**Hand-over after the customer visit: five-axis gantry laser cutter for steel beams and plate**

The customer is a structural steel fabricator who saws, drills and flame-cuts beams at three stations. He wants one machine for bolt holes, copes and weld preparations. Others in the trade want the same; plan on 30 machines a year.

**Work**
- I and H sections from 200 x 100 to 1,200 x 600 mm, up to 12 m and 4 t. Web and both flanges are cut without turning the beam, with bevels to 45 degrees.
- Stock plate 2.5 m wide and up to 30 mm thick, with at least 2.3 m of its length cut at one setting.
- Holes within 0.5 mm, on beams that are never quite straight.
- Moves between cuts at 30 m/min or more.

**Site**
- The bay is 26 m long and 9 m wide, with 5.6 m under the crane. Beams and plate come in by crane.
- The machine may weigh 28 t.
- Supply is 380 V three-phase, with air at 6 bar.
- The customer buys the 12 kW fibre source, chiller and fume filter; they stand beside the machine. The moving fibre may not bend tighter than 200 mm radius. The filter's two hoses fit pipes of 320 and 270 mm.

**People**
- The operator must be able to stand near the cut anywhere along a beam.
- Anyone who steps into the path of moving parts must stop them.
- Fume must be drawn off at both kinds of work, and slag must be easy to clear.

**Making and cost**
- Our welding shop builds it. It handles sheet to 3 m and sections to 6 m, and has no planer mill.
- Works cost should stay under 220,000 euros, without source, chiller and filter.

# The design

**What the brief fixes**

A beam of 4 t over 12 m weighs 3.3 kN/m. If it lies with its web level, its flanges stand upright. The nozzle must then point down for the web and sideways for the flanges, and a 45 degree bevel on a flange needs 90 + 45 = 135 degrees of tilt.

**1. The beam lies still and the gantry travels**

Feeding a 12 m beam through a fixed gantry takes 12 m before it and 12 m behind. With a 4.6 m plate table that passes 28 m, and the bay has 26. So the gantry runs 16.43 m over a plate table and a beam station in line.

**2. Low rails, tall legs**

Rails at crossbeam height would need 36 columns about 1.3 m taller. In the 250 x 400 x 12 section of the feet (115 kg/m) that adds 5.4 t and saves only 0.4 t of leg, which breaks the 28 t limit. The rail tops therefore lie 670 above the floor.

Each rail is three bolted sections of 300 x 400 x 16 tube, about 6.6 t for both sides. A 20 mm wall would add 1.5 t and use up the allowance.

**3. A bed for beams that the laser may cut into**

Rollers would catch slag and be cut. The web lies instead on two toothed strips, 1,150 high, on seven supports at 2,160 pitch. The flanges of the largest section then hang to 850, clear of the fire bricks at 569.

- **Strips:** 8 thick, 111 deep under the teeth. If one strip takes a span's whole load, 7.1 kN x 2.16 m / 8 on 16.4 cm³ gives 117 MPa, half the yield of S235, while the strip is whole. Laser cuts weaken it: with only 78 left at mid-span it yields, so it must be changed well before that.
- **Width setting:** one strip shifts, 110 to 710 from the fixed one. Its arms rise between the fixed strip's posts. At an arm's root, 7.1 kN x 0.62 m on 21 cm³ gives about 210 MPa, so the jaws are S355.
- **Drive:** seven servo screws would more than double the number of servo drives. For cost I take air cylinders: bore 80 at 6 bar pulls with 2.7 kN each. Each has a stroke sensor, a positioning valve and a rod lock.

**4. Plate over slats, slag into carts**

A hundred loose slats stand in combs, 90 apart. A 30 mm plate puts up to 370 N on each. Slag falls into six carts on floor tracks, and a plenum under the slats draws the fume.

**5. Moving 5.7 t at 35 m/min**

A ball screw 16 m long would whip, so X has racks. Driving one side only would pull 2.2 m off centre, so each side has its own servo, 20:1 reducer and pinion.

- **Force:** 2 x 14 N m x 20 x 0.95 / 0.0382 m = 13.9 kN.
- **Speed:** 3,000 rpm / 20 x 240 mm = 36 m/min, held to 35.
- **Stopping:** a halt in 70 mm takes 0.583² / (2 x 0.07) = 2.4 m/s². With the motor rotors that needs an estimated 22 kN, under the 26 kN peak. Limit cams trip 100 mm before the buffers.
- **Guides:** four size 45 blocks a side, 7 kN each on average. The platform's weight raises the worst to an estimated 17 kN, so ribs 350 high stiffen each saddle.

**6. A closed box for the crossbeam**

Plates of 10 and 15 make a box 400 wide and 681 high, with a second moment of 1.6 x 10⁹ mm⁴. The 550 kg of carriage, ram and wrist bend it by 5.4 kN x 4,350³ / (48 E I) = 0.03 mm.

**7. Y on a rack, Z on a screw**

The 2 kW servo on a 10:1 reducer and rack gives Y 6.4 x 10 x 0.95 / 0.0319 = 1.9 kN. The same drive could not carry the ram within its rating, as ram and wrist weigh about 280 kg, or 2.7 kN. A ball screw of 10 lead gives 6.4 x 2π / 0.01 x 0.9 = 3.6 kN with no reducer, and the motor's brake holds the ram.

**8. A wrist that reaches flanges**

A bevel head with 45 degrees of tilt cannot point sideways. I build two like joints, C and A, each with a frameless motor, a 100:1 strain-wave gear, a crossed-roller bearing and a brake. A tilts 135 degrees each way.

Each joint gives 87 N m. The 8.2 kg head, even 100 mm off the axis, needs 8. A magnetic mount lets go at 60 N m, before the gears are overloaded. A contour scanner beside the wrist finds each beam as it really lies.

**9. Fume from a moving hood**

A suction hose dragged along 16 m would be in the way. Instead a car towed by the left leg lifts a belt off a slotted floor duct. The belt lies on the duct's top, so suction cannot pull it in. The open slots under the car have over twice the area of the 320 pipe.

**10. Lines, and people nearby**

Three drag chains of 250 radius respect the fibre's 200. The X chain is fed at mid-length, which halves it. The electrical cabinet hangs under a riding platform, where the operator stands beside the cut. Trip cords run along that side, and four sensors of 0.5 m range look ahead and behind.

**Making, at 30 a year**

- **Frames:** sawn tube and laser-cut plate, welded. Thirty sets would not repay casting patterns. Rail tubes are 3,360 long and duct lengths under 3 m, to suit the shop. Two cable troughs of cold-formed channel are 3,380 long, over its 3 m for sheet, so they must be bought in as sections or split.
- **Guide seats:** bars welded on and, after stress relief, ground by 0.5, as there is no planer mill.
- **Ducts and covers:** mostly 2 and 3 mm sheet, bent and welded.
- **Wrist:** housings turned and yoke milled from 6061; output flanges and shafts turned from C45.
- **Bought:** guides, racks, reducers, servos, ball screw, cylinders, chains, head, crash mount and controls.

**Assembly and service**

1. Level, bolt and dowel the rail sections; fit troughs, guides and racks.
2. Set up the floor duct and beam supports; skate the table in from the front.
3. Bolt the legs to their blocks and lift on the crossbeam.
4. Hang car, guards, platform and ducts.
5. Fit carriage and ram, chains, then the bench-built wrist.
6. Set the cord posts, and test the stop circuit.

Slats, bricks and lining boards lift or slide out. The Z motor comes off without undoing the screw's bearing housing, but the ram must be propped first, as its brake is in the motor. A prop for its 2.7 kN must be added.

**Check against the brief**

The model still lacks the changes asked for, and can't be released without them.

- **Largest section, 12 m, 4 t:** met. It passes the hood with 45 to spare; the supports span 12.96 m. The shifting strip's arms sink an estimated 3 mm under it.
- **Smallest section:** missed. Sections under 250 deep must stand on a flange, and the strips close only to a gap of 98 to 106. A flange needs about 120, and the lower one can't be cut square beneath the upper. The fixed strip must stand 20 nearer, on slimmer posts, so that these webs lie level too.
- **Web and flanges, 45 degree bevels:** missed in part. Pointing up at the lower edge of a 600 flange, the A axis would have to sink to 638; its limit switch trips at 665, and over a support the tilted head meets the bricks at about 700 and the left pier's roof at about 720. The strips must rise 110, which puts the axis at 748. Inside such flanges the yoke keeps an upright nozzle 88 off the flange. Will the buyer accept copes that end there?
- **Plate:** met; 3.55 m of slats across and 2.46 m reached along before the limit switch trips. The table's front 1.9 m only supports.
- **Holes within 0.5 mm:** to be tested.
- **30 m/min:** met along and across the beam, 35; missed up and down, 20, as 2,000 rpm keeps the Z screw under its whirling speed. Z needs a lead of 16, for 32, and for the ram's 7.6 N m a larger motor. The X buffers absorb 1,600 J against about 1,500, a thin margin. Larger buffers must take the gantry at full speed, cabin included, and the halt in 70 mm must be worked out again with the cabin's weight. In a power cut the brakes need an estimated 110 mm, so near an end the gantry touches them.
- **Bay:** met; 23.3 x 8.1 m, and 5.03 m high with the ram up. That leaves 0.9 m across and 2.7 m along; whether source, chiller and filter fit there must be laid out from the buyer's sizes.
- **28 t:** estimated 26.6 without cabin and slag trays, to be weighed with them.
- **380 V, 6 bar, hoses:** 380 V isn't shown, as drives, motors and cooler are listed for 400 V; they must be ordered for a range that covers 380 V and its dips. Air and hoses are met: the cylinders are made for 6 bar, and the spigots are 320 and 270.
- **Fibre:** met in the chains, 250; its loop to the head is drawn at 205, only 5 over the limit. How far it tightens must be worked out over the travel of C and A, and the loop enlarged to suit; then it is to be tested as the wrist turns.
- **Operator near the cut:** missed while cutting, as the riding platform lies in the laser area. It needs a cabin with laser-proof windows and a door that stops the machine, on the beam's side of the upper trip cord, which runs 200 above the platform's floor. The trip cord must be unhooked to open the cabinet.
- **Stopping for people:** missed on the left and between the rails, where there is no cord and no sensor looks ahead. The left and the open guards need a closed laser wall around the bay, whose doors stop the machine until each who entered returns his key, which the rider does in the shut cabin.
- **Fume:** to be tested, but likely missed. The hood stands 830 from the nozzle, where 0.5 m/s takes 10 x 0.83² x 0.5 = 3.4 m³/s, twice what a 320 pipe usually carries. A mouth on the ram, clear of tall flanges and the turning wrist, must come within 550, which takes 1.5. Whether it also draws what the gas blows out under a web is to be tested. The table is likely missed too: its 270 pipe carries about 1.2 m³/s, which over 3.55 x 4.4 m of slats is 0.08 m/s. The plenum's 80 mm holes must become larger openings with flaps that open only under the cut, and plates must divide the space under the slats to match.
- **Slag:** met on the table's right. The left carts draw out only 1.34 m until the table duct is unbolted. The duct must pass over them. The beam station has no carts: missed there, as slag must be swept off bricks and floor. Trays for the crane to lift out must catch it.
- **220,000 euros:** not costed, which must be done before release. Air cylinders and welded frames serve it; cabin, laser wall and Z's larger motor add to it.

design.py (build123d, millimetres) builds the pieces and their assembly, and ends with product, the parts list, where each made piece names the folder of its shop programs. Part 1 of 8:

FILE: design.py
"""Five-axis gantry laser cutter for beams and plate, on floor rails. x runs across the rails, y along them, z up."""
import math
from functools import cache

from build123d import *


def grid(us, vs):
    return [(u, v) for u in us for v in vs]


def row(count, pitch, middle=0):
    return [middle + (k - (count - 1) / 2) * pitch for k in range(count)]


def ring(count, radius, start=0, centre=(0, 0)):
    angles = [math.radians(start + 360 * k / count) for k in range(count)]
    return [(centre[0] + radius * math.cos(a), centre[1] + radius * math.sin(a)) for a in angles]


def rect(u0, u1, v0, v1, radius=0):
    return [(u0, v0, radius), (u1, v0, radius), (u1, v1, radius), (u0, v1, radius)]


def square(width, height, radius=0):
    return rect(-width / 2, width / 2, -height / 2, height / 2, radius)


def octagon(across, corner):
    a, b = across / 2, across / 2 - corner
    return [(a, -b), (a, b), (b, a), (-b, a), (-a, b), (-a, -b), (-b, -a), (b, -a)]


# ============================== Sizes ==============================
STEEL, STRONG_STEEL, SHEET, SHAFT_STEEL, ALUMINIUM = "mild steel S235", "structural steel S355", "steel DC01", "steel C45", "aluminium 6061-T6"
DARK, MID, LIGHT, WHITE, BLACK = "#555557 paint", "#707072 paint", "#d2d2d4 paint", "#ececee paint", "#1e1e20 paint"
RAILING, BRIGHT, BLUED, MILL_SCALE, ANODISED = "#e0e0e2 paint", "zinc steel", "blackened steel", "black hot-rolled steel", "aluminium"
UP, DOWN, LEFT, RIGHT, FRONT, BACK = (0, 0, 1), (0, 0, -1), (-1, 0, 0), (1, 0, 0), (0, -1, 0), (0, 1, 0)
SIDES, CENTRE = (-1, 1), [(0, 0)]
PITCH = {3: 0.5, 4: 0.7, 5: 0.8, 6: 1, 8: 1.25, 10: 1.5, 12: 1.75, 16: 2, 18: 1, 20: 1}  # M18 and M20 are fine threads
CLEAR = {3: 3.4, 4: 4.5, 5: 5.5, 6: 6.6, 8: 9, 10: 11, 12: 13.5, 16: 17.5}
CAP_HEAD = {3: (5.5, 2.5), 4: (7, 3), 5: (8.5, 4), 6: (10, 5), 8: (13, 6), 10: (16, 8), 12: (18, 10), 16: (24, 14)}  # ISO 4762: head, key
BUTTON_HEAD = {5: (9.5, 2.75, 3)}  # ISO 7380: head, height, key
HEX_HEAD = {5: (8, 3.5), 8: (13, 5.3), 10: (16, 6.4), 12: (18, 7.5), 16: (24, 10)}  # ISO 4017: across flats, height
HEX_SCREWS = ((5, 16), (8, 16), (10, 35), (12, 30), (16, 45))  # flanges and brackets take these; other screws have sockets
SKIN, CLINCH_HOLE = 2, 6.4  # ducts, guards and covers, and the seat of an M5 clinch nut in them
ANCHOR_HOLE, BASE_T = CLEAR[16], 20
GRIND = 0.5  # off each guide seat once its weldment is stress-relieved and straightened; ground, as the shop has no planer mill
DOWELS, DOWEL_FIT = (6, 8), 0.02  # ISO 2338 pins; each is so much tight in one piece and loose in the other
BUFFER_D, BUFFER_L = 50, 50
SWITCH_REACH, SWITCH_GAP, CAM_L, CAM_T = 36, 4, 120, 10  # limit switches, set by their thread, and their cams
LARGE_WAY, SMALL_WAY = 90, 40  # holes for cable grommets
KEYS = {22: (6, 2.5), 32: (10, 3), 35: (10, 3), 40: (12, 3)}  # DIN 6885, by shaft: width, and height over the shaft

# Floor rails; u is measured outward from a rail's middle
RAIL_X, RAIL_START, SECTION = 2175, -110, 6760
SECTION_YS = [RAIL_START + (k + 0.5) * SECTION for k in range(3)]
RAIL_W, RAIL_H, RAIL_WALL, RAIL_TOP = 300, 400, 16, 670  # wall
RAIL_Z = RAIL_TOP - RAIL_H / 2
FLANGE_W, FLANGE_T, FLANGE_BOLT_X, FLANGE_BOLT_ZS, FLANGE_DOWEL_Z, FLANGE_RIB_ZS = 410, 20, 178, row(3, 130), 97, (-160, -65, 65, 160)
RAIL_TUBE_L = SECTION / 2 - FLANGE_T  # two tubes a section, as the saw takes 6 m
LIFTING_HOLES, STOOL_YS = row(2, SECTION / 4), row(6, SECTION / 6)
# Each foot is levelled on shims and grouted; z = 0 is the top of the grout. Anchors are set on site
SOLE_TOP, FOOT_ANCHORS = BASE_T, [(-225, -150), (225, 150)]
STOOL_W, STOOL_H, RAIL_PLATES = 250, RAIL_TOP - RAIL_H - SOLE_TOP, ((-1, 16500), (1, 13900))
SEAT_W, SEAT_T, STRIP_L = 220, 25 - GRIND, SECTION / 2
SEAT_TOP = RAIL_TOP + SEAT_T
# Eight lengths of guide lie on the six seats of a rail, so that none butts over a flange
X_GUIDE_U, X_GUIDE_L, X_GUIDE_PITCH = -40, 3 * SECTION / 8, STRIP_L / 4  # one screw in eight is drawn, with its hole
X_RACK_U, X_RACK_W, X_RACK_H, X_RACK_SCREWS, X_RACK_DOWELS = 97, 26, 29, row(4, 7 * 150), [0]  # drawn to its pitch line, with one screw in seven
X_RANGE, STRIKER_Y, STRIKER_T, STOP_U, STOP_Z, X_LUG_T, X_BUFFER = (-130, 16300), 1050, 40, -210, 700, 60, 100  # stops
X_STOP_YS = [STRIKER_Y + limit + end * (STRIKER_T / 2 + X_BUFFER) for end, limit in zip(SIDES, X_RANGE)]
X_SWITCH, X_OVERRUN = (-RAIL_W / 2 - CAM_T / 2, 1410), 100  # the cams trip this far before the buffers; the drives stop in 70
X_CAM_YS = [X_SWITCH[1] + limit + end * (CAM_L / 2 - X_OVERRUN) for end, limit in zip(SIDES, X_RANGE)]
WEDGE_L, WEDGE_T, WEDGE_RIBS, WAY_COVER_H, WAY_COVER_T, WAY_COVER_SCREWS = 1320, 6, (560, 900), 123, 5, [(200, 17), (1100, 17)]
WEDGE_CAP_SCREWS = grid(row(2, 226), (-48, -18))
WAY_COVER_START = 60  # from the rail's end; the saddle runs into this room as the buffers close
# Profile guides (HG series): rail width and height, screw, counterbore and its depth; height over the block, its width, length, screw and screw pattern
GUIDES = {45: (45, 38, 12, 20, 17), 35: (34, 29, 8, 14, 12), 30: (28, 26, 8, 14, 12)}
BLOCKS = {45: (60, 120, 140, 12, grid(row(2, 100), row(2, 80))), 35: (48, 100, 112, 10, grid(row(2, 82), row(2, 62))),
          30: (45, 60, 98, 8, grid(row(2, 40), row(2, 40)))}

# Cable trough beside the left rail; trough and glide bars are screwed to the arms once the rail stands
ARM_L, ARM_SIZE, TROUGH_Z, ARM_YS = 680, 60, 360, [y + v for y in SECTION_YS for v in STOOL_YS][:16]
TROUGH_X, TROUGH_W, TROUGH_T, TROUGH_SCREW_XS = -2730, 520, 3, (-2930, -2680)
TROUGH_START, TROUGH_JOINT, TROUGH_L = -520, 1300, SECTION / 2
GLIDE_X, GLIDE_L, GLIDE_H, GLIDE_START, GLIDE_T = -2430, SECTION / 3, 80, -600, 3
CHAIN_RAIL_US = row(2, 100)  # behind the feed, the X chain's upper run glides on two more lines of these bars
FEED_X, FEED_Y, FEED_W, FEED_L, FEED_H, FEED_T = -2860, 7890, 230, 320, 285, 5
HOOD_STRIP_W, HOOD_STRIP_SCREWS, FEED_STRIP_X = 25, row(2, 270), -70
FEED_PLUGS, PLUG_SCREWS = [(-55, 120), (330, 41)], [(-32, -32), (32, 32)]  # power in the box, fluids and fibre on a bulkhead beside it
FEED_GLAND, FEED_OUTLET, AIR_VALVE_SPOT, VALVE_SCREWS = (50, 220), (40, 70), (60, 220), grid(row(2, 130), [0])
CROSSING_Y, STATION_EARTH_Y, RAIL_EARTH_Y = 7780, 7980, 8400  # where the leads pass between the rails' feet

# Floor duct, its sealing belt and the outlet box
DUCT_X, DUCT_W, DUCT_H, DUCT_Z, DUCT_T = -3425, 400, 415, 165, 3
PORT_W, PORT_X, PORT_PITCH, PORT_WEB = 110, 75, 410, 40  # the duct's top carries the belt, and is open through two rows of slots
DUCT_START, DUCT_SECTION, DUCT_TAIL, DUCT_FLANGE_T, BAFFLE_DEPTH = -560, 3360, 2100, 8, 30
DUCT_HALF = DUCT_SECTION / 2 - DUCT_FLANGE_T  # two lengths a section, as the laser takes 3 m
DUCT_END, DUCT_TOP, DUCT_TAIL_L = DUCT_START + 5 * DUCT_SECTION + DUCT_TAIL, DUCT_Z + DUCT_H, DUCT_TAIL - 2 * DUCT_FLANGE_T
DUCT_BOLT_X, DUCT_BOLT_ZS, DUCT_RIB_ZS = 218, (70, 210, 350), (12, 140, 280, 403)
STRAP_YS, STRAP_T, STRAP_FEET = [-20 + 1120 * k for k in range(17)], 20, row(2, 290)
NOTCH_Y, NOTCH_L, NOTCH_H = -310, 450 - 2 * DUCT_T, 120
BELT_W, BELT_T, BELT_ENDS, BELT_SCREWS = 360, 4, (-1000, 18520), grid(row(2, 300), [0])
OUTLET_X, OUTLET_W, OUTLET_H, OUTLET_L, OUTLET_Y = -4255, 450, 430, 1120, 8540
OUTLET_RIM_T, OUTLET_SCREWS = 5, [spot for spot in grid(row(3, OUTLET_W / 2 - 18), row(3, OUTLET_H / 2 - 18)) if any(spot)]
STUB_YS, STUB_Z, NECK_W, NECK_H = row(2, 700, OUTLET_Y), DUCT_Z + 210, 380, 330
STUB_L = DUCT_X - DUCT_W / 2 - OUTLET_X - OUTLET_W / 2
COLLAR_T, COLLAR_W, LARGE_PIPE, SMALL_PIPE, SPIGOT_L = 6, 28, 320, 270, 95

# Trip cords and their posts
CORD_X, CORD_ZS, POST_SIZE, POST_YS, POST_HS, POST_ANCHORS = 3460, (850, 1410), 120, (-1430, 21480), (1500, 1720), [(-105, -145), (105, 145)]
CORD_SWITCH_SCREWS = [(0, 215), (0, -45)]

# Beam station
SUPPORT_PITCH = 2160
SUPPORT_YS = [5220 + k * SUPPORT_PITCH for k in range(7)]
FRAME_Z, SILL_X, SILL_W, SILL_H, SILL_WALL, SILL_L, SILL_FEET = 60, 930, 200, 150, 16, 900, row(2, 700)
SILL_Z = FRAME_Z + SILL_H / 2
FISH_T, FISH_LAP, FISH_SCREW_YS = 12, 110, (35, 85)  # each link is screwed to the sills by two fish plates
PIER_X, PIER_W, PIER_L, PIER_TOP = 1005, 250, 350, 500
PIER_ROOF = (PIER_L / 2 - 4, 85)  # run and rise
BEARER_SIZE, BEARER_TOP = 200, 430
HEARTH_L, HEARTH_W, HEARTH_T = 1910, 496, 4
BRICK_L, BRICK_W, BRICK_H, BRICK_PITCH = 300, 114, 65, 304
BRICK_SPOTS = grid(row(6, BRICK_PITCH), row(2, 378)) + grid([x for x in row(5, BRICK_PITCH) if x], row(2, 142))
PROP_X, PROP_Y, PROP_T, PROP_FOOT = 80, BEARER_SIZE / 2 + 6, 12, 330
# A profile lies with its web on the two toothed strips, set 110 to 710 apart, and the shifting strip draws it straight by the inside of its left flange.
# One of 1200 then spans x = -685 to 515, inside the fume hood's 1460; those under 250 lie on a flange.
JAW_X, JAW_T, JAW_W, JAW_TOP, JAW_RANGE, SLIDER_T, SLIDER_W = -580, 20, 170, 740, (-50, 550), 8, 70
STRIP_ARM_L, STRIP_ARM_W, STRIP_ARM_SLOPE = 740, 120, math.tan(math.radians(28))  # the arm that carries the shifting strip rises between the posts
JAW_STROKE, JAW_BLOCK_US = JAW_RANGE[1] - JAW_RANGE[0], (0, STRIP_ARM_L - STRIP_ARM_W / 2)
JAW_GUIDE_L, JAW_GUIDE_X, JAW_GUIDE_SCREWS, JAW_VALVE = 1480, 10, row(4, 6 * 80), (330, 290)  # one screw in six is drawn
SLIDER_Z, SLIDER_SCREWS = BEARER_TOP + BLOCKS[30][0], [(x + v, u) for x in JAW_BLOCK_US for u, v in BLOCKS[30][4][::3]]  # every second one is drawn
JAW_SLOT = (JAW_X + JAW_RANGE[0] - JAW_W / 2 - 25, JAW_X + JAW_RANGE[1] + STRIP_ARM_L + 25)  # leaves room for a finger at each end
STRIP_TIP, STRIP_H, STRIP_T, STRIP_SEAT = 1150, 156, 8, 1025
CYLINDER_Y, CYLINDER_Z, CYLINDER_NOSE, CYLINDER_L, ROD_END, CYLINDER_SCREWS = -215, 350, 160, 920, 548, grid(row(2, 72), row(2, 72))  # ISO 15552, bore 80
CYLINDER = f"air cylinder ISO 15552, bore 80, stroke {JAW_STROKE}, 6 bar, cushioned, with a stroke sensor and a spring-applied rod lock"
PISTON_END, NOSE_T, DRAW_T, ROD_LUG_T = -190, 20, 12, 15

# Plate table; the nozzle reaches its rear 2600, and plate is laid on over its front. x is measured from the plenum's middle
TABLE_X, TABLE_YS, TABLE_TOP, TABLE_BEAM_H, CROSS_BEAM_W = 1770, row(3, 2200, 2330), 825, 150, 60
TABLE_LEG_W, TABLE_LEG_D, TABLE_LIP, TABLE_RIB_H, TABLE_BAY = 80, 140, 40, TABLE_BEAM_H - 44, TABLE_YS[1] - TABLE_YS[0]
TABLE_INSIDE, TABLE_BEAM_Z, BAY_YS = TABLE_X - TABLE_LEG_W / 2, TABLE_TOP - TABLE_BEAM_H / 2, row(2, TABLE_BAY, TABLE_YS[1])
MEMBER_Y, MEMBER_W, MEMBER_L, MEMBER_ZS, MEMBER_POST_XS = 440, 80, 1560, (445, 650), (500, 1300)  # the twin cross member behind the front beam
OUTRIGGER, OUTRIGGER_L, OUTRIGGER_Z, LASHING_XS = 80, 440, 130, (1640, 2040)
LINING_L, LINING_H, LINING_T, LINING_ZS, LINING_STOP_L = 1055, 125, 25, (188, 445), 56
CHANNEL_W, CHANNEL_H, CHANNEL_T, CHANNEL_L, LINING_YS = 32, 20, 3, TABLE_BAY - LINING_STOP_L, row(2, LINING_L + 2)
COMB_L, COMB_T, COMB_H, COMB_SEAT, COMB_HEEL, COMB_BELLY, COMB_XS = 2250, 10, 100, 65, 130, 40, (400, 1200, 1700)
SLAT_X, SLAT_L, SLAT_T, SLAT_TIP, SLAT_YS = 895, 1760, 5, 170, row(25, 90)
# Slag carts: three a side stand nose to tail on a floor track, and are drawn out at the front
CART_X, CART_SIZE, CART_T, CART_RIM = 962, 1454, 4, (40, 80)
CART_YS, CASTOR_H, WHEEL_D, WHEEL_W, CART_GAUGE = row(3, CART_SIZE, 2360), 100, 80, 24, CART_SIZE - 70
CASTOR = "fixed castor 80 x 24, steel wheel, 100 high, 200 kg, weld-on plate"
CASTOR_SPOTS, TRACK_TIE_T, TRACK_TIE_YS = grid(row(2, CART_GAUGE), row(2, CART_SIZE - 110)), 6, row(3, 1900, CART_YS[1])
PLENUM_X, PLENUM_W, PLENUM_H, PLENUM_Z, PLENUM_L = -50, 250, 350, 445, 4600
PLENUM_BOLT_X, PLENUM_BOLT_ZS, PEDESTAL_ANCHORS = 143, row(2, 280), [(-200, 170), (200, 170)]
PEDESTAL_YS, PEDESTAL_D, PEDESTAL_FOOT, PEDESTAL_WAIST = (150, 2350), 150, (230, 30), (115, 125)
DEFLECTOR_YS, DEFLECTOR_Z, DEFLECTOR_W, DEFLECTOR_ANGLE = row(2, 2040, 2540), 350, 220, 35
TABLE_DUCT_Y, TABLE_DUCT_Z, TABLE_DUCT, TABLE_DUCT_END, TABLE_TAPER = -1450, 250, 280, -2600, 200
TABLE_STRAP_XS, TABLE_STRAP_FEET, TABLE_STRAP_H = (-2040, -840, -100), row(2, 130), TABLE_DUCT_Z - TABLE_DUCT / 2 - FRAME_Z
RISER_TOP = [(-DUCT_FLANGE_T * 2, 620), (-400, 620), (-1250, 390), (-1590, 390), (-1590, 110)]
RISER_BOTTOM = [(-1590, 110), (-1100, 110), (-350, 270), (-DUCT_FLANGE_T * 2, 270)]

# Gantry legs and X drives
BEAM_Y, X_BLOCK_YS = 1150, (195, 760, 1540, 2000)
BLOCK_PAD_T, X_BLOCK_SCREWS = 8 - GRIND, [(u, y + v) for y in X_BLOCK_YS for u, v in BLOCKS[45][4]]
SADDLE_Z, SADDLE_T, SADDLE_FRONT = SEAT_TOP + BLOCKS[45][0] + BLOCK_PAD_T, 25, 40
SADDLE_TOP = SADDLE_Z + SADDLE_T
LEG_W, LEG_D, LEG_T, LEG_TOP, CAP_T, PAD_T = 550, 400, 12, 2050, 25 - GRIND, 25 - GRIND
LEG_FACE_U, LEG_FACE_ZS, LEG_SIDE_YS, LEG_SIDE_ZS, LEG_WINDOW = 207, (950, 1600, 1950), row(2, 220), (880, 1215, 1610), (965, 1085)
CAP_OUTLINE, CAP_BOLTS, CABLE_HOLE = rect(-800, 325, -250, 250, 10), grid((-740, -440, -130, 250), row(2, 456)), 160
KNEE_W, KNEE_H, KNEE_D, KNEE_T = 500, 480, 200, 8
X_PINION_D, X_RATIO, X_DRIVE_Y = 76.4, 20, 150  # module 3, 24 teeth, 19.53 degree helix
X_DRIVE_U = X_RACK_U + X_RACK_W / 2 + 0.1 + X_PINION_D / 2
# Servos: flange, pilot, shaft and its length, body length, screw and its spacing (IEC flanges 180 and 130)
X_SERVO, SMALL_SERVO = (180, 114.3, 35, 70, 300, 12, 141.4), (130, 110, 22, 50, 235, 8, 102.5)
# Planetary reducers: flange, pilot, length, shaft and its reach, screw and its spacing, servo
X_REDUCER, Y_REDUCER = (142, 130, 200, 40, SADDLE_TOP - SEAT_TOP - 2, 10, 116.7, X_SERVO), (115, 110, 150, 32, 72, 8, 92, SMALL_SERVO)
SHOULDER, END_SCREW, END_WASHER_T = 12, (12, 30), 4  # of each reducer's output shaft, and the screw and washer in its end
HOOD_X, HOOD_W, HOOD_D, HOOD_Z, HOOD_H, CHUTE_W, CHUTE_Z = -2355, 650, 264, 1000, 310, 265, 450
HOOD_FRONT, HOOD_SCREW_US, HOOD_STRIP_X = SADDLE_FRONT - 4, (-90, 190), 155
RISER_X, RISER_Y, RISER_W, RISER_D, TRAY_Z, RISER_WINDOW, RISER_INLET = -2230, 405, 200, 150, 2840, 1225, 900
SPINE_T, SPINE_H, SPINE_TIP, SPINE_L = 20, 350, 100, 730  # three ribs in line stiffen each saddle over its guide
SPINE_U = -RISER_X - RAIL_X - (RISER_W + SPINE_T) / 2  # between the blocks' screws, and beside the riser

# Crossbeam
BEAM_HALF, BEAM_D, BEAM_Z, BEAM_TOP, WEB_T, DECK_T = 2800, 400, LEG_TOP + CAP_T + PAD_T, 2780, 10, 15
WEB_H, DIAPHRAGM_XS, WEB_HOLE = BEAM_TOP - DECK_T - BEAM_Z - WEB_T, (-1900, -950, 0, 950, 1900), (2500, 2480)
Y_SEAT_T, Y_GUIDE_L, Y_GUIDE_VS, Y_GUIDE_SCREWS = 20 - GRIND, 5400, row(2, 280), row(12, 6 * 80)  # one screw in six is drawn
Y_SEAT_TOP = BEAM_TOP + Y_SEAT_T
Y_RACK_V, Y_RACK_W, Y_RACK_H, Y_RACK_L, Y_RACK_SCREWS, Y_RACK_DOWELS = -31, 22, 24, 4200, row(6, 6 * 125), row(2, 4000)  # drawn to its pitch line, with one screw in six
Y_PINION_D, Y_RATIO, Y_REACH = 63.7, 10, 1950  # module 2, 30 teeth
Y_DRIVE_V = Y_RACK_V + Y_RACK_W / 2 + 0.1 + Y_PINION_D / 2
CARRIAGE_X, CARRIAGE_W, Y_STOP_V, Y_STOP_Z, LUG_T = 1915, 610, 55, 2862, 20
Y_STOP_X, Y_SWITCH, Y_OVERRUN = Y_REACH + CARRIAGE_W / 2 + BUFFER_L, (-240, BEAM_Y + Y_STOP_V), 30
END_TOP, END_COVER_SCREWS, END_TAB_SCREWS, Y_COVER_L = 2930, grid((-185, 135), (2140, 2745)), grid((-130, 110), [2902]), 350
END_RIB_VS = (-150, 60)

# Gantry duct, fume hood and top tray
GD_Y, GD_Z, GD_SIZE, GD_JOINTS, GD_COLLARS = 660, 2630, 340, (-1780, -210, 1995), (-1780, -213, 580, 1950)
GD_BOTTOM, GD_TOP = GD_Z - GD_SIZE / 2, GD_Z + GD_SIZE / 2
DROP_XS, DROP_L, DOWNPIPE_X, DOWNPIPE_Z, DOWNPIPE_TAPER = row(3, 890), 337, -2570, 2024, 260
DAMPER_ZS, SPINDLE_D, SPINDLE_L, SPINDLE_FRONT, DAMPER_BUSH = (2312, 2127), 12, 400, 42, 30  # in the drop pipes and in the downpipe
GROOVE_D, GROOVE_YS = 9, row(2, 6.4, -DAMPER_BUSH / 2)  # the clamp screw's tip runs in it, and keeps the spindle in
DAMPERS = [(x, DAMPER_ZS[0], SMALL_PIPE) for x in DROP_XS] + [(DOWNPIPE_X, DAMPER_ZS[1], GD_SIZE)]
ELBOW_OUTER = [(GD_JOINTS[0], GD_TOP), (-2555, GD_TOP), (DOWNPIPE_X - GD_SIZE / 2, 2615), (DOWNPIPE_X - GD_SIZE / 2, DOWNPIPE_Z)]
ELBOW_INNER = [(DOWNPIPE_X + GD_SIZE / 2, DOWNPIPE_Z), (DOWNPIPE_X + GD_SIZE / 2, GD_BOTTOM - 90), (DOWNPIPE_X + GD_SIZE / 2 + 90, GD_BOTTOM), (GD_JOINTS[0], GD_BOTTOM)]
SNOUT_OUTER = [(GD_Y + GD_SIZE / 2, GD_BOTTOM), (GD_Y + GD_SIZE / 2, GD_TOP), (-200, GD_TOP), (-320, 2548), (-320, 1350)]
SNOUT_INNER = [(20, 1350), (20, GD_BOTTOM - 90), (110, GD_BOTTOM), (GD_Y + GD_SIZE / 2 - SKIN, GD_BOTTOM)]
BRACKET_XS, BRACKET_SCREWS, BRACKET_T, BRACKET_REACH, BRACKET_END = (-1900, -1200, 300, 1200, 1900), [(-38, 2160), (38, 2375)], 8, 220, GD_Y - GD_SIZE / 2 - 25
TRAY_Y, TRAY_W, TRAY_H, TRAY_START, TRAY_L, TRAY_POST_XS = 455, 250, 100, RISER_X - RISER_W / 2, 1590, (-2000, -750, -50, 1050, 1700, 2250)
FUME_HALF, FUME_GAP, FUME_D, FUME_DROP, FUME_LINTEL, FUME_T = 1035, 730, 240, 978, 346, 4
FUME_MOUTHS, FUME_SCREWS = list(zip(DROP_XS, (-286, -171, -286))), grid([x for x in row(5, 390) if x], row(2, 296))
HOSE_WALL, HOSE_LAP, HOSE_BEND, CLIP_W = 0.8, 60, 190, 12

# Suction car
CAR_Y, CAR_L, CAR_W, CAR_GAP, CAR_Z, CAR_TOP, CAR_SIDE_T, CAR_T = 1110, 1514, DUCT_W + 110, DUCT_W + 10, 600, 1242, 10, 3
CAR_SIDE = CAR_GAP / 2 + CAR_SIDE_T
ROLLERS, ROLLER_D, ROLLER_SCREWS = [(-495, 1110), (-170, 1165), (170, 1165), (495, 1110)], 60, grid(row(2, 64), row(2, 64))
JOURNAL_D, SET_SCREW_X, BEARING_FLANGE = 19.98, 28.5, 86
HOLD_DOWN_Y, HOLD_DOWN_D, CAR_RAIL_ZS, CAR_SKIN_YS = 715, 40, (705, CAR_TOP - 15), row(2, 1400)
HOLD_DOWNS = [(y, DUCT_TOP + BELT_T + HOLD_DOWN_D / 2) for y in (-HOLD_DOWN_Y, HOLD_DOWN_Y)]
CAR_GUIDE_SCREWS, CAR_GUIDE_YS, TAKE_UP = [(-35, 660), (35, 660)], row(2, 1220), (61, 7)
SHOE_L, SOLE_L, SHOE_REACH = 290, 160, CAR_SIDE - BELT_W / 2 - 1  # the sole reaches in under the car's side
NECK_Z, NECK_END = 790, -2390
NECK_START, CAR_HOSE_ENDS = DUCT_X + CAR_W / 2 + CAR_T, (NECK_Z + NECK_H + SPIGOT_L - HOSE_LAP, DOWNPIPE_Z - DOWNPIPE_TAPER - 3 - SPIGOT_L + HOSE_LAP)
TOW_X, TOW_W, TOW_T = -RAIL_X - LEG_W / 2, 380 + 2 * CAR_T, 10
TOW_TOP = [(0, 315), (-60, 315), (-1060, 60), (-1190, 60), (-1190, 0)]
TOW_SCREWS = grid(row(4, 345, -540), [23])

# Guards
GUARD_X, GUARD_FRONT, GUARD_INNER, GUARD_TOP, GUARD_SKIRT, GUARD_HEM, GUARD_TUBE = 1990, -890, 1050, 2030, 915, 1130, 40
GUARD_U, GUARD_V, GUARD_BACK = GUARD_X - SKIN - GUARD_TUBE / 2, GUARD_FRONT + SKIN + GUARD_TUBE / 2, BEAM_Y - LEG_D / 2
GUARD_MID, GUARD_BRACE, SHIELD_X = 1470, 520, RAIL_X - LEG_W / 2
SPACER_L = GUARD_U - GUARD_TUBE / 2 - SHIELD_X
WING_X, WING_END, WING_RETURN, WING_Z, WING_TOP, WING_TUBE, WING_SEAM, WING_STAY = 2470, 5290, 1900, 860, 2040, 50, 2950, 1050
WING_U, WING_V, WING_START = WING_X - SKIN - WING_TUBE / 2, WING_END - SKIN - WING_TUBE / 2, BEAM_Y + LEG_D / 2 + 10
CURTAIN_X, CURTAIN_Z, PANEL_Z, PANEL_TOP, PANEL_D = 750, 1520, 1100, WING_TOP - 8, 52
SHIELD_RAIL_ZS, SHIELD_SCREW_YS = (WING_Z + WING_TUBE / 2, 1395), [y + v for y in row(3, 450, 4025) for v in row(2, 115)]
WING_EYE = (2370, (WING_Z + WING_TOP) / 2)  # the sensors that look rearward

# Platform and cabinet
DECK_X, DECK_W, DECK_FRONT, DECK_L, DECK_Z, DECK_TUBE = 2530, 1030, -420, 3800, 1207, (60, 100)
FLOOR_TOP, DECK_BEAM_Z, HANDRAIL, HANDRAIL_TOP, HANDRAIL_BARS = DECK_Z + 3, DECK_Z - DECK_TUBE[1] / 2, 32, 2530, (1645, 2100)
TRUNK_X, TRUNK_W, TRUNK_L, TRUNK_H = 3025, 180, 1300, 115
DECK_UNDER, GUSSET_T, GUSSET_GAP = DECK_Z - DECK_TUBE[1], 12, 320
GUSSET_ROOT, GUSSET_TIP = (RAIL_X + LEG_W / 2 + 15, 835), (DECK_X + DECK_W, DECK_UNDER - 50)
FRONT_HOOP_W, SIDE_HOOP_W, HANDRAIL_BEND, LADDER_XS, LADDER_Y = 815, 1500, 80, (2620, 3220), DECK_FRONT + DECK_L + HANDRAIL / 2 + 10
HANDRAIL_WALL, HANDRAIL_BAR, COPE, HANDRAIL_FOOT, BUMPER_L, BUMPER_Y = 4, 25, 11, FLOOR_TOP + 8, 760, 300
CORNER_HOOP_START, CORNER_HOOP_ANGLE = (DECK_X + DECK_W - 70, 2555), 105  # a second front hoop closes the deck's rear corner
BOW_FOOT, STILE_Z = HANDRAIL_TOP - 2 * HANDRAIL_BEND, 400  # each hoop is two bends and a top rail, butt-welded on its posts
BEND_REACH = (SIDE_HOOP_W - BOW_FOOT + HANDRAIL_FOOT) / 2  # a side hoop's top rail is as long as a post
RAILING_BEND = [(0, 0, BOW_FOOT), (0, 0, HANDRAIL_TOP), (BEND_REACH, 0, HANDRAIL_TOP)]
GRILLE_YS, GRILLE_Z, GRILLE_POST_YS = (DECK_FRONT + 40, BEAM_Y - LEG_D / 2 - 10), 1300, (DECK_FRONT + 70, 560)
GRILLE_RAIL_ZS = (GRILLE_Z + 25, LEG_TOP - 25, FLOOR_TOP + 1100)
LADDER_BOW = [(0, 2600, BOW_FOOT), (0, 2600, 2510), (0, 3110, 2510), (0, LADDER_Y, 2235), (0, LADDER_Y, STILE_Z + BOW_FOOT - HANDRAIL_FOOT)]
COLUMN_Y, COLUMN_SIZE, COLUMN_ZS, COLUMN_EYES, LINK_L, STOP_BUTTON_Z = -580, 100, (745, 1500), [(20, 950), (20, 1330)], 110, 1230
CABINET_X, CABINET_D, CABINET_Y, CABINET_L, CABINET_Z, CABINET_T = 2480, 650, 180, 1200, 160, 3
CABINET_H, CABINET_WAY_Z = DECK_UNDER - CABINET_Z - 2 * CABINET_T, sum(LEG_WINDOW) / 2
CABINET_HOLE, CABINET_GLAND = (220, CABINET_WAY_Z - CABINET_Z - CABINET_T), (540, CABINET_H - 35)
DRIVE_YS, DRIVE_Z, GEAR_YS, GEAR_Z, LUG_REACH = row(6, 150), 520, row(4, 250), 170, {"drive": 150, "gear": 75}
MAINS_YS, MAINS_Z, HANDLE_SCREWS = (-470, 0), 790, grid([0], row(2, 60))  # main switch and branch fuses
DEVICE_SCREWS = [spot for ys, z, kind in ((DRIVE_YS, DRIVE_Z, "drive"), (GEAR_YS, GEAR_Z, "gear"), (MAINS_YS, MAINS_Z, "gear")) for spot in grid(ys, row(2, 2 * LUG_REACH[kind], z))]
CABINET_PANEL_SCREWS = grid((40, 470), (60, CABINET_H - 40))
# The door is drawn from the middle of its inner face: x along the rails, y up, z outward
DOOR_W, DOOR_H, DOOR_RIM, FRAME_W, SEAL_T, SEAL_GAP = CABINET_L - 2, CABINET_H - 6, 20, 40, 6, 4
DOOR_CENTRE = (CABINET_X + CABINET_D + CABINET_T + SEAL_GAP, CABINET_Y, (CABINET_Z + DECK_UNDER) / 2)
HINGE_U, HINGE_W, HINGE_VS, DOOR_SWING = CABINET_L / 2 + 10, 10, row(2, 560), 113.9
LOCK_U, LOCK_SCREWS, COOLER_V = FRAME_W + 30 - CABINET_L / 2, grid([0], row(2, 50)), -25
COOLER_SCREWS, COOLER_WAYS = grid(row(2, 640), row(2, 540, COOLER_V)), row(2, 320, COOLER_V)
HANDLE_SPOT = (MAINS_YS[0], MAINS_Z - CABINET_H / 2)

# Carriage; x is measured from its middle
Y_BLOCK_US, BASE_Z, CARRIAGE_T, CARRIAGE_FRONT, CARRIAGE_TOP = row(2, 400), Y_SEAT_TOP + BLOCKS[35][0], 25 - GRIND, 935, 3280
BASE_TOP, BACK_Y, BACK_T, BACK_Z, CHEEK_T, FORK_T = BASE_Z + CARRIAGE_T, 1475 + GRIND, 25 - GRIND, 2355, 12, 20
BACK_FRONT, FORK_FRONT, CHEEK_X = BACK_Y - BACK_T, 1365, CARRIAGE_W / 2 - 16
FORK_Z, LID_SCREWS = CARRIAGE_TOP - FORK_T, grid(row(2, 2 * CHEEK_X), (1000, 1300))
VALVE_BOX_X, VALVE_BOX_W, VALVE_BOX_D, VALVE_BOX_H, VALVE_BOX_Z, VALVE_RIB_XS = 50, 630, 350, 262, 3270, row(3, 215, 20)
VALVE_BOX_Y, VALVE_LIP_SCREWS, VALVE_BOX_HOLE, VALVE_BOX_INLET = CARRIAGE_FRONT - 5 - VALVE_BOX_D / 2, grid(row(2, 520), [22]), (80, 40), 118
REGULATOR_SCREWS, REGULATOR_ZS, REGULATOR_SPOTS = row(2, 44), (3235, 205, 3215), (1170, 0, -85)
VALVE_SPOT, SENSING_SPOT, FOOT_SCREWS = (-200, 0), (-50, 0), [(0, -70), (0, 70)]
BOX_FLOOR_SCREWS = [(x + u, y + v) for x, y in (VALVE_SPOT, SENSING_SPOT) for u, v in FOOT_SCREWS]
BOX_WALL_SCREWS = grid([REGULATOR_SPOTS[1] + v for v in REGULATOR_SCREWS], REGULATOR_ZS[1:2])
BOARD_SPOT, BOARD_L, BOARD_W, BOARD_T, BOARD_HOLES, STANDOFF_H = (190, -60), 100, 70, 1.6, grid(row(2, 90), row(2, 60)), 10

# Ram and Z drive
RAM_Y, RAM_W, RAM_D, RAM_WALL, RAM_FOOT, RAM_TOP, FOOT_T, RAM_PLATE_T = 1645, 250, 200, 5, 2185, 4730, 20, 25
RAM_FACE, RAM_BACK, Z_RANGE = RAM_Y - RAM_D / 2, RAM_Y + RAM_D / 2, (-1300, 20)
Z_GUIDE_XS, Z_GUIDE_L, Z_GUIDE_Z, Z_GUIDE_HOLES, Z_BLOCK_ZS = row(2, 180), 2240, 3490, row(28, 80), (2450, 3190)
Z_GUIDE_SCREWS = Z_GUIDE_HOLES[::3]  # every third screw is drawn
Z_GUIDE_Y, Z_SWITCH, Z_OVERRUN = BACK_Y + BLOCKS[30][0], (RAM_W / 2 + CAM_T / 2, 3000), 15
SCREW_Y, SCREW_D, SCREW_LEAD, NUT_D, NUT_HOLES = 1510, 32, 10, 50, [spot for start in (0, -45, 45) for spot in ring(2, 32.5, start)]  # nut SFU3210, DIN 69051 form B
NUT_SCREWS = [(x, y) for x, y in NUT_HOLES if y < 1]  # the other two lie over the fork's mouth
THRUST_Z, THRUST_D, THRUST_TOP, COUPLING_Z, RETAINER_SCREWS = 4635, 68, RAM_TOP + RAM_PLATE_T + 20, 45, ring(4, 27.5, 45)  # the lower buffers close by 25 before the retainer nears the nut
THRUST_SCREWS, MOTOR_SCREWS = ring(4, 76), grid(row(2, SMALL_SERVO[6]), row(2, SMALL_SERVO[6]))  # the ram hangs on the first, so the motor can come off
TAIL_Z, TAIL_SEAT, TAIL_SCREWS = 3100, 28.02, grid(row(2, 84), [15])  # the tail bearing floats in its seat
STOP_POST_L, Z_STOP_XS, Z_STOP_Y = RAM_TOP + Z_RANGE[0] - CARRIAGE_TOP - BUFFER_L, row(2, 190), 1420
RAM_CAP_Y, RAM_CAP_SCREWS, CHAIN_PLATE_Y, RAM_ARM_Z = 1345, grid((1390, 1440), [RAM_TOP + RAM_PLATE_T / 2]), 1890, 3437
SHELF_Z, SHELF_T = RAM_FOOT + 40, 20 - GRIND  # the wrist's shelf
SCANNER_SCREWS, SCANNER_Y, RAM_OUTLET, RAM_INLET_Y = [(-45, 0), (45, 0)], 1660, SHELF_Z + 240, RAM_Y + 35
CARRIAGE_INLET, CARRIAGE_OUTLET, REGULATOR_PORTS = (130, 3100), (215, 3100), grid(row(2, 26), [-38])
ARM_W, ARM_WAY_Y = 200, 2135

# Wrist
WRIST_Y, A_HEIGHT, C_HEIGHT, TIP_REACH, WRIST_RATIO = 2100, 1950, SHELF_Z - 40, 300, 100
JOINT_D, JOINT_BACK_D, JOINT_FLANGE_D, JOINT_FLANGE_Z, JOINT_END, SHIELD_END, COVER_END = 130, 112, 170, 40, 140, 148, 200
SEAL_Z, CROSS_Z, CROSS_END, SPLINE_Z, SPLINE_END, PILOT_D = 8, 20, 35, 64, 76, 30  # crossed roller RU85, strain-wave gear size 25
MOUNT_SCREWS, LINK_SCREWS, INNER_SCREWS, OUTER_SCREWS = ring(6, 76, 0), ring(8, 33.5, 22.5), ring(8, 32.5), ring(8, 52.5)
FLEX_SCREWS, SPLINE_SCREWS, COVER_SCREWS, BRAKE_SCREWS, ENCODER_SCREWS = ring(8, 15), ring(16, 37.5), ring(4, 49.5, 45), ring(3, 26), ring(2, 26, 90)
LEAD_HOLES, ROTOR_BEARING_ZS, (LINK_DOWEL,), JOINT_EARTH = [(0, 37.5), (33.6, 0), (-26, 0)], (80, 134), ring(1, 22.5, 22.5), (0, -72)
HEAD_FACE, HEAD_PLATE_T, HEAD_PLATE_D, HEAD_SCREWS, HEAD_PINS = 89, 15, 144, grid(row(2, 114), row(2, 60)), grid(row(2, 114), [0])  # head mount: 4 x M6 and two pins round the A axis
NOSE_L, HEAD_TOP, FIBRE_Z, PLUG_END, HEAD_PORT_ZS = 185, 370, 408, 250, (225, 300, 355)  # from the nozzle's tip; the ports take gas, and water in and out
HEAD = "fibre laser cutting head 12 kW with slim bevel nose and 90 degree collimator, autofocus, QBH, 24 V 3 A"
CRASH_T, CRASH_SCREWS = 25, grid(row(2, 60), row(2, 114))
CRASH_PIN_DEPTH, CRASH_SLOT_L = 10, 8  # the mount is ordered with a hole for one dowel and a slot, along their line, for the other
A_FACE, YOKE_T, YOKE_TOP_T, YOKE_RING, YOKE_W, YOKE_BLEND = HEAD_FACE + CRASH_T + HEAD_PLATE_T, 20, 25, 176, 100, 100
YOKE_Y, YOKE_H, YOKE_SCREW_XS, YOKE_DOWEL_XS = A_FACE + JOINT_FLANGE_Z - YOKE_T / 2, C_HEIGHT - YOKE_TOP_T - A_HEIGHT, row(3, 36), row(2, 36)
YOKE_BACK, YOKE_WAY, YOKE_EARTH = YOKE_Y + YOKE_T / 2, YOKE_H - 42, (0, 110)
RIB_XS, RIB_T, RIB_D, RIB_FOOT, RIB_SCREW_ZS = row(2, 72), 16, 50, 100, (118, 170)

# Cable ways
LANE, LAYER, CHUTE_X, TRAY_WAY_Z, TRAY_OUTLET_X = 17, 24, HOOD_X - HOOD_W / 2 + CHUTE_W / 2, TRAY_Z + TRAY_H / 2, 200
FIBRE_BEND, FLEX_BEND = 120, 200  # the fibre's least radius where it lies still, and where it moves
# Drag chains, one an axis, each fed at the middle of its travel
# A chain is drawn round the middle of its bend, which bulges toward +x; its fixed run lies on z = 0 and ends in a foot, its moving run in a flange
CHAIN_R, CHAIN_H, CHAIN_ROOM, CHAIN_SIDE, BEND_LINKS, CHAIN_END, CHAIN_PLATE_T, CHAIN_FOOT = 250, 84, 56, 20, 9, 45, 8, 60
CHAIN_PITCH, CHAIN_RISE = 2 * CHAIN_R * math.sin(math.pi / 2 / BEND_LINKS), 2 * CHAIN_R + CHAIN_H / 2
CHAINS = {"X": (100, 95, 6), "Y": (150, 23, 1), "Z": (150, 3, 9)}  # inside width, and the links in the fixed and the moving run as drawn
FIXED_RUN, MOVING_RUN = [{axis: sizes[k] * CHAIN_PITCH + CHAIN_END + end for axis, sizes in CHAINS.items()} for k, end in ((1, CHAIN_FOOT), (2, CHAIN_PLATE_T))]
CHAIN_FOOT_SCREWS = {axis: grid(row(2, 30, CHAIN_FOOT / 2 - FIXED_RUN[axis]), row(2, width + CHAIN_SIDE)) for axis, (width, *_) in CHAINS.items()}
CHAIN_FLANGE_SCREWS = {axis: grid(row(2, width + 2 * CHAIN_SIDE + 25), row(2, 50)) for axis, (width, *_) in CHAINS.items()}
SHELF_BAR_T, Z_CHAIN_X, Z_BRACKET, Z_HANGER_Z, Z_HANGER_T = 6, 245, 80, RAM_ARM_Z - 12, 5
X_CHAIN_AT = (CHUTE_X, HOOD_FRONT - MOVING_RUN["X"], TROUGH_Z + TROUGH_T)
Y_CHAIN_AT = (CARRIAGE_X + VALVE_BOX_X + VALVE_BOX_W / 2 + MOVING_RUN["Y"], VALVE_BOX_Y, TRAY_Z + SHELF_BAR_T)
Z_CHAIN_AT = (CARRIAGE_X + Z_CHAIN_X, BACK_Y + Z_BRACKET, Z_HANGER_Z - MOVING_RUN["Z"])
COIL_Z = 2550
COIL_D, COIL_YS = 410, row(4, 30, WRIST_Y + 480)  # one spare turn of the head's bundle lets C and A go round
BOARD_OUTPUTS, BOARD_SUPPLY, BOARD_INPUTS = grid(row(3, 19), [26]), (-27, -26), (18, -26)


# ============================== Features ==============================
# Each works on the part that is being built. A sketch square to x is drawn in (y, z), to y in (x, z), to z in (x, y).
AXES = {"x": RIGHT, "y": BACK, "z": UP}


def level(axis, at):
    return {"x": Plane.YZ.offset(at), "y": Plane.XZ.offset(-at), "z": Plane.XY.offset(at)}[axis]


def point(axis, at, spot):
    return {"x": (at, spot[0], spot[1]), "y": (spot[0], at, spot[1]), "z": (spot[0], spot[1], at)}[axis]


def points(axis, at, spots):
    return [point(axis, at, spot) for spot in spots]


def profile(plane, outlines):
    """A sketch of closed outlines; a corner's third number is its radius."""
    with BuildSketch(plane) as sketch:
        for outline in outlines:
            Polygon(*[corner[:2] for corner in outline], align=None)
            for radius in sorted({corner[2] for corner in outline if corner[2:] and corner[2]}):
                spots = [corner[:2] for corner in outline if corner[2:] == (radius,)]
                fillet([v for v in sketch.vertices() if any(math.dist((v.X, v.Y), spot) < 1e-4 for spot in spots)], radius)
    return sketch.sketch


def pad(axis, start, end, *outlines, mode=Mode.ADD):
    extrude(profile(level(axis, start), outlines), amount=end - start, dir=AXES[axis], mode=mode)


def cut(axis, start, end, *outlines):
    pad(axis, start, end, *outlines, mode=Mode.SUBTRACT)


def boss(axis, start, end, d, spots=CENTRE, mode=Mode.ADD):
    with BuildSketch(level(axis, start)) as sketch:
        with Locations(*spots):
            Circle(d / 2)
    extrude(sketch.sketch, amount=end - start, dir=AXES[axis], mode=mode)


def holes(axis, start, end, d, spots=CENTRE):
    boss(axis, start, end, d, spots, Mode.SUBTRACT)


def blind_taps(axis, face, depth, d, spots=CENTRE):
    """Blind threads from a face, toward the sign of depth, over a tap drill that goes three pitches deeper."""
    core, full = round(d - PITCH[d], 1) / 2, abs(depth) + 3 * PITCH[d]
    for spot in spots:
        plane = Plane(point(axis, face, spot), z_dir=Vector(AXES[axis]) * math.copysign(1, depth))
        half = [(0, 0), (d / 2, 0), (d / 2, abs(depth)), (core, abs(depth)), (core, full), (0, full + core / math.tan(math.radians(59)))]
        revolve(profile(Plane(plane.origin, plane.x_dir, -plane.y_dir), [half]), Axis(plane.origin, plane.z_dir), mode=Mode.SUBTRACT)


def blind_holes(axis, face, depth, d, spots=CENTRE):
    """Blind holes from a face, toward the sign of depth, that end in the drill's point."""
    for spot in spots:
        plane = Plane(point(axis, face, spot), z_dir=Vector(AXES[axis]) * math.copysign(1, depth))
        half = [(0, 0), (d / 2, 0), (d / 2, abs(depth)), (0, abs(depth) + d / 2 / math.tan(math.radians(59)))]
        revolve(profile(Plane(plane.origin, plane.x_dir, -plane.y_dir), [half]), Axis(plane.origin, plane.z_dir), mode=Mode.SUBTRACT)


def tube(axis, start, end, width, height, wall):
    pad(axis, start, end, square(width, height, 2 * wall))
    cut(axis, start, end, square(width - 2 * wall, height - 2 * wall, wall))


def pipe(axis, start, end, d, wall):
    boss(axis, start, end, d)
    holes(axis, start, end, d - 2 * wall)


def strut(length, size, wall):
    """A square tube along z, mitred at 45 degrees at both ends; its long side faces -x."""
    tube("z", -size, length + size, size, size, wall)
    cut("y", -size, size, [(-size, -size), (size, -size), (size, size)], [(-size, length + size), (size, length - size), (size, length + size)])

def fold(axis, start, end, t, path):
    """Sheet that is bent along a path; the metal lies to the left of it."""
    inner = t / 2 if t <= 3 else t  # thin DC01 is bottomed in the die
    corners = [Vector(*corner) for corner in path]
    ways = [(b - a).normalized() for a, b in zip(corners, corners[1:])]
    near, far = [], []
    for corner, before, after in zip(corners, ways[:1] + ways, ways + ways[-1:]):
        turn = before.cross(after).Z
        other = corner + Vector(0, 0, 1).cross(before + after) * (t / (1 + before.dot(after)))
        radii = (0, 0) if abs(turn) < 1e-9 else (inner + t, inner) if turn > 0 else (inner, inner + t)
        near.append((corner.X, corner.Y, radii[0]))
        far.append((other.X, other.Y, radii[1]))
    pad(axis, start, end, near + far[::-1])


def channel(axis, start, end, t, width, height, other=None):
    """A bent U, open upward, with its floor on zero."""
    fold(axis, start, end, t, [(-width / 2, height), (-width / 2, 0), (width / 2, 0), (width / 2, other or height)])


def rolled_channel(start, end, width, height, t):
    """A stock channel along x, open upward, with its back on zero."""
    pad("x", start, end, rect(-width / 2, width / 2, 0, height))
    cut("x", start, end, rect(t - width / 2, width / 2 - t, t, height))


def pan(length, width, t, end_height, side_height):
    """A tray with four bent walls and open corners; length runs along x."""
    bend = 1.5 * t
    channel("y", bend - width / 2, width / 2 - bend, t, length, end_height)
    channel("x", bend - length / 2, length / 2 - bend, t, width, side_height)


def duct_half(axis, start, end, width, height):
    """One of the two bent angles that are seam-welded into a duct."""
    fold(axis, start, end, SKIN, [(-width / 2, height / 2 - SKIN), (-width / 2, -height / 2), (width / 2, -height / 2)])


def collar(axis, width, height):
    pad(axis, 0, COLLAR_T, square(width + 2 * COLLAR_W, height + 2 * COLLAR_W, 4))
    cut(axis, 0, COLLAR_T, square(width + 0.2, height + 0.2))


def turned(*outline):
    """A revolve about z of (radius, z) corners."""
    revolve(profile(Plane.XZ, [outline]), Axis.Z)


def sleeve(start, end, bore, outside):
    turned((bore / 2, start), (outside / 2, start), (outside / 2, end), (bore / 2, end))


def bent_tube(path, d, wall, radius):
    with BuildLine() as line:
        FilletPolyline(*path, radius=radius)
    with BuildSketch(Plane(path[0], z_dir=Vector(path[1]) - Vector(path[0]))) as section:
        Circle(d / 2)
        Circle(d / 2 - wall, mode=Mode.SUBTRACT)
    sweep(section.sketch, line.wire())


def teeth(start, end, pitch, tip, depth):
    """The corners of a saw-toothed upper edge, from end back to start."""
    centres = row(int((end - start) // pitch), pitch, (start + end) / 2)[::-1]
    corners = [(end, tip - depth)]
    for k, centre in enumerate(centres):
        if k == 0 and end - centre > pitch / 2:
            corners.append((centre + pitch / 2, tip - depth))
        corners += [(centre + 3, tip), (centre - 3, tip), (centre - pitch / 2, tip - depth)]
    return corners + [(start, tip - depth)] * (corners[-1][0] > start)


def levelling_foot(top, seat):
    """Its lock nut is run up to the seat."""
    turned((0, 0), (55, 0), (55, 12), (8, 12), (8, top), (0, top))
    for low, high in ((12, 36), (seat - 13, seat)):
        pad("z", low, high, ring(6, 13.8))


def grommet(d):
    """The hole squeezes its sleeve by a fifth."""
    turned((d / 2 - 2, -12), (d / 2 - 1, -12), (d / 2 + 0.55, -9), (d / 2 + 0.55, 0), (d / 2 + 7, 0), (d / 2 + 7, 3), (d / 2 - 2, 3))


def threads(axis, start, end, d, spots=CENTRE, male=False, pitch=None):
    return [{"male": male, "d": d, "pitch": pitch or PITCH[d], "from": point(axis, start, spot), "to": point(axis, end, spot)} for spot in spots]


# ============================== Pieces ==============================
PIECES, MAKERS = {}, {}


def listed(name, entry):
    def register(make):
        PIECES[name], MAKERS[name] = entry, cache(make)
        return MAKERS[name]
    return register


def made(name, finish, material=STEEL):
    return listed(name, {"folder": name.lower().replace(" ", "_"), "material": material, "finish": finish})


def bought(name, sold_as, finish="steel", material="steel", **more):
    return listed(name, {"bought": sold_as, "finish": finish, "material": material, **more})


@cache
def make_cap_screw(d, length):
    head, key = CAP_HEAD[d]
    with BuildPart() as part:
        turned((0, -length), (d / 2, -length), (d / 2, 0), (head / 2, 0), (head / 2, d), (0, d))
        cut("z", 0.45 * d, d, ring(6, key / math.sqrt(3)))
    return part.part


@cache
def make_hex_screw(d, length):
    flats, height = HEX_HEAD[d]
    with BuildPart() as part:
        boss("z", -length, 0, d)
        pad("z", 0, height, ring(6, flats / math.sqrt(3)))
    return part.part


@cache
def make_button_screw(d, length):
    head, height, key = BUTTON_HEAD[d]
    with BuildPart() as part:
        turned((0, -length), (d / 2, -length), (d / 2, 0), (head / 2, 0), (key, height), (0, height))
        cut("z", 0.4 * height, height, ring(6, key / math.sqrt(3)))
    return part.part


SCREW_KINDS = {"Cap": ("ISO4762", make_cap_screw), "Hex": ("ISO4017", make_hex_screw), "Button": ("ISO7380", make_button_screw)}


@cache
def make_dowel(d, length):
    with BuildPart() as part:
        turned((0, 0), (0.4 * d, 0), (d / 2, 0.1 * d), (d / 2, length - 0.1 * d), (0.4 * d, length), (0, length))
    return part.part


@bought("Duct foot", "levelling foot M16 x 130 with lock nut, pad 110", BRIGHT, grams=730, threads=threads("z", DUCT_Z - 1, 36, 16, male=True))
def make_duct_foot():
    with BuildPart() as part:
        levelling_foot(DUCT_Z - 1, DUCT_Z - STRAP_T)
    return part.part


@bought("Frame foot", "levelling foot M16 x 65 with lock nut, pad 110", BRIGHT, grams=620, threads=threads("z", 100, 36, 16, male=True))
def make_frame_foot():
    with BuildPart() as part:
        levelling_foot(100, FRAME_Z)
    return part.part


@bought("Large grommet", "cable grommet 90 with sealing membrane", "black rubber", "rubber EPDM", grams=18)
def make_large_grommet():
    with BuildPart() as part:
        grommet(LARGE_WAY)
    return part.part


@bought("Small grommet", "cable grommet 40 with sealing membrane", "black rubber", "rubber EPDM", grams=7)
def make_small_grommet():
    with BuildPart() as part:
        grommet(SMALL_WAY)
    return part.part


@bought("Earth stud", "weld stud M8 with nuts and ring terminal", BRIGHT, grams=20)
def make_earth_stud():
    with BuildPart() as part:
        turned((0, 0), (8, 0), (8, 4), (4, 4), (4, 20), (0, 20))
        pad("z", 4, 16, ring(6, 7.5))
    return part.part


@bought("Buffer", "rubber buffer 50 x 50 with M10 stud", "black rubber", "rubber", grams=150, threads=threads("z", 0, -18, 10, male=True))
def make_buffer():
    with BuildPart() as part:
        turned((0, -18), (5, -18), (5, 0), (BUFFER_D / 2, 0), (BUFFER_D / 2, BUFFER_L - 6), (BUFFER_D / 2 - 6, BUFFER_L), (0, BUFFER_L))
    return part.part


@bought("X buffer", "cellular polyurethane crane buffer 100 x 100 with M12 stud, 800 J at 50 kN", "black rubber", "foam", grams=600, threads=threads("z", 0, -24, 12, male=True))
def make_x_buffer():
    # A pair takes the 1500 J of the gantry at full speed, in a stroke of 70
    with BuildPart() as part:
        turned((0, -24), (6, -24), (6, 0), (X_BUFFER / 2, 0), (X_BUFFER / 2, X_BUFFER - 10), (X_BUFFER / 2 - 10, X_BUFFER), (0, X_BUFFER))
    return part.part


@bought("Proximity switch", "inductive proximity switch M18 x 1 with lock nut, range 8, 24 V PNP, M12 plug", "chrome", "brass", grams=70, threads=threads("z", 0, -SWITCH_REACH, 18, male=True))
def make_proximity_switch():
    with BuildPart() as part:
        turned((0, -SWITCH_REACH), (9, -SWITCH_REACH), (9, 0), (8, 0), (8, 18), (6, 18), (6, 30), (0, 30))
        pad("z", 0, 4, ring(6, 13.8))
    return part.part


def guide_rail(size, length, screws):
    width, height, d, counterbore, depth = GUIDES[size]
    half = [(width / 2, 0), (width / 2, 0.3 * height), (0.38 * width, 0.42 * height), (0.38 * width, 0.6 * height), (width / 2, 0.72 * height), (width / 2, height)]
    pad("y", -length / 2, length / 2, half + [(-x, z) for x, z in half[::-1]])
    holes("z", 0, height, CLEAR[d], grid([0], screws))
    holes("z", height - depth, height, counterbore, grid([0], screws))


def guide_block(size):
    (width, height, *_), (top, across, length, d, screws), play = GUIDES[size], BLOCKS[size], 0.04
    half = [(width / 2 + play, 0), (width / 2 + play, 0.3 * height + play), (0.38 * width + play, 0.42 * height + play),
            (0.38 * width + play, 0.6 * height - play), (width / 2 + play, 0.72 * height - play), (width / 2 + play, height + play)]
    pad("y", 15 - length / 2, length / 2 - 15, rect(-across / 2, across / 2, 0.2 * height, top))
    pad("y", -length / 2, length / 2, rect(-0.9 * width, 0.9 * width, 0.2 * height, top - 2))  # end caps with wipers
    cut("y", -length / 2, length / 2, half + [(-x, z) for x, z in half[::-1]])
    holes("z", top, top - 1.5 * d - 1, d, screws)


def block_threads(size):
    top, _, _, d, screws = BLOCKS[size]
    return threads("z", top, top - 1.5 * d - 1, d, screws)


def rack(width, height, length, d, screws, dowels):
    pad("y", -length / 2, length / 2, rect(-width / 2, width / 2, 0, height))
    holes("z", 0, height, 8 + DOWEL_FIT, grid([0], dowels))
    holes("z", 0, height, CLEAR[d], grid([0], screws))
    holes("z", height - d - 1, height, CAP_HEAD[d][0] + 1, grid([0], screws))


def rail_flange():
    pad("y", -FLANGE_T / 2, FLANGE_T / 2, square(FLANGE_W, RAIL_H, 6))
    holes("y", -FLANGE_T, FLANGE_T, 120)
    holes("y", -FLANGE_T, FLANGE_T, CLEAR[16], grid([FLANGE_BOLT_X], FLANGE_BOLT_ZS))
    holes("y", -FLANGE_T, FLANGE_T, 16, grid([-FLANGE_BOLT_X], FLANGE_BOLT_ZS))


def duct_wall(length=DUCT_HALF):
    pad("x", -DUCT_T / 2, DUCT_T / 2, rect(-length / 2, length / 2, DUCT_T, DUCT_H - DUCT_T))


def duct_top(length):
    half = (PORT_PITCH - PORT_WEB) / 2
    pad("z", DUCT_H - DUCT_T, DUCT_H, square(DUCT_W, length))
    cut("z", DUCT_H - DUCT_T, DUCT_H, *[rect(x - PORT_W / 2, x + PORT_W / 2, y - half, y + half, 6) for x, y in grid((-PORT_X, PORT_X), row(int(length // PORT_PITCH), PORT_PITCH))])


def arms_under(start, length):
    """Where the arms cross a length of trough or bar, from its front end."""
    return [y - start for y in ARM_YS if start < y < start + length]


def trough(start, length):
    """Cold-formed channel, drawn along x from its front end, which is laid toward the rear."""
    rolled_channel(0, length, TROUGH_W, 40, TROUGH_T)
    holes("z", 0, TROUGH_T, CLEAR[6], grid(arms_under(start, length), [TROUGH_X - x for x in TROUGH_SCREW_XS]))


def chain_window(axis, centre):
    """The opening in the wall that a chain's flange is screwed to."""
    return [(centre[0] + u, centre[1] + v, radius) for u, v, radius in square(CHAINS[axis][0] + 6, CHAIN_ROOM + 6, 6)]
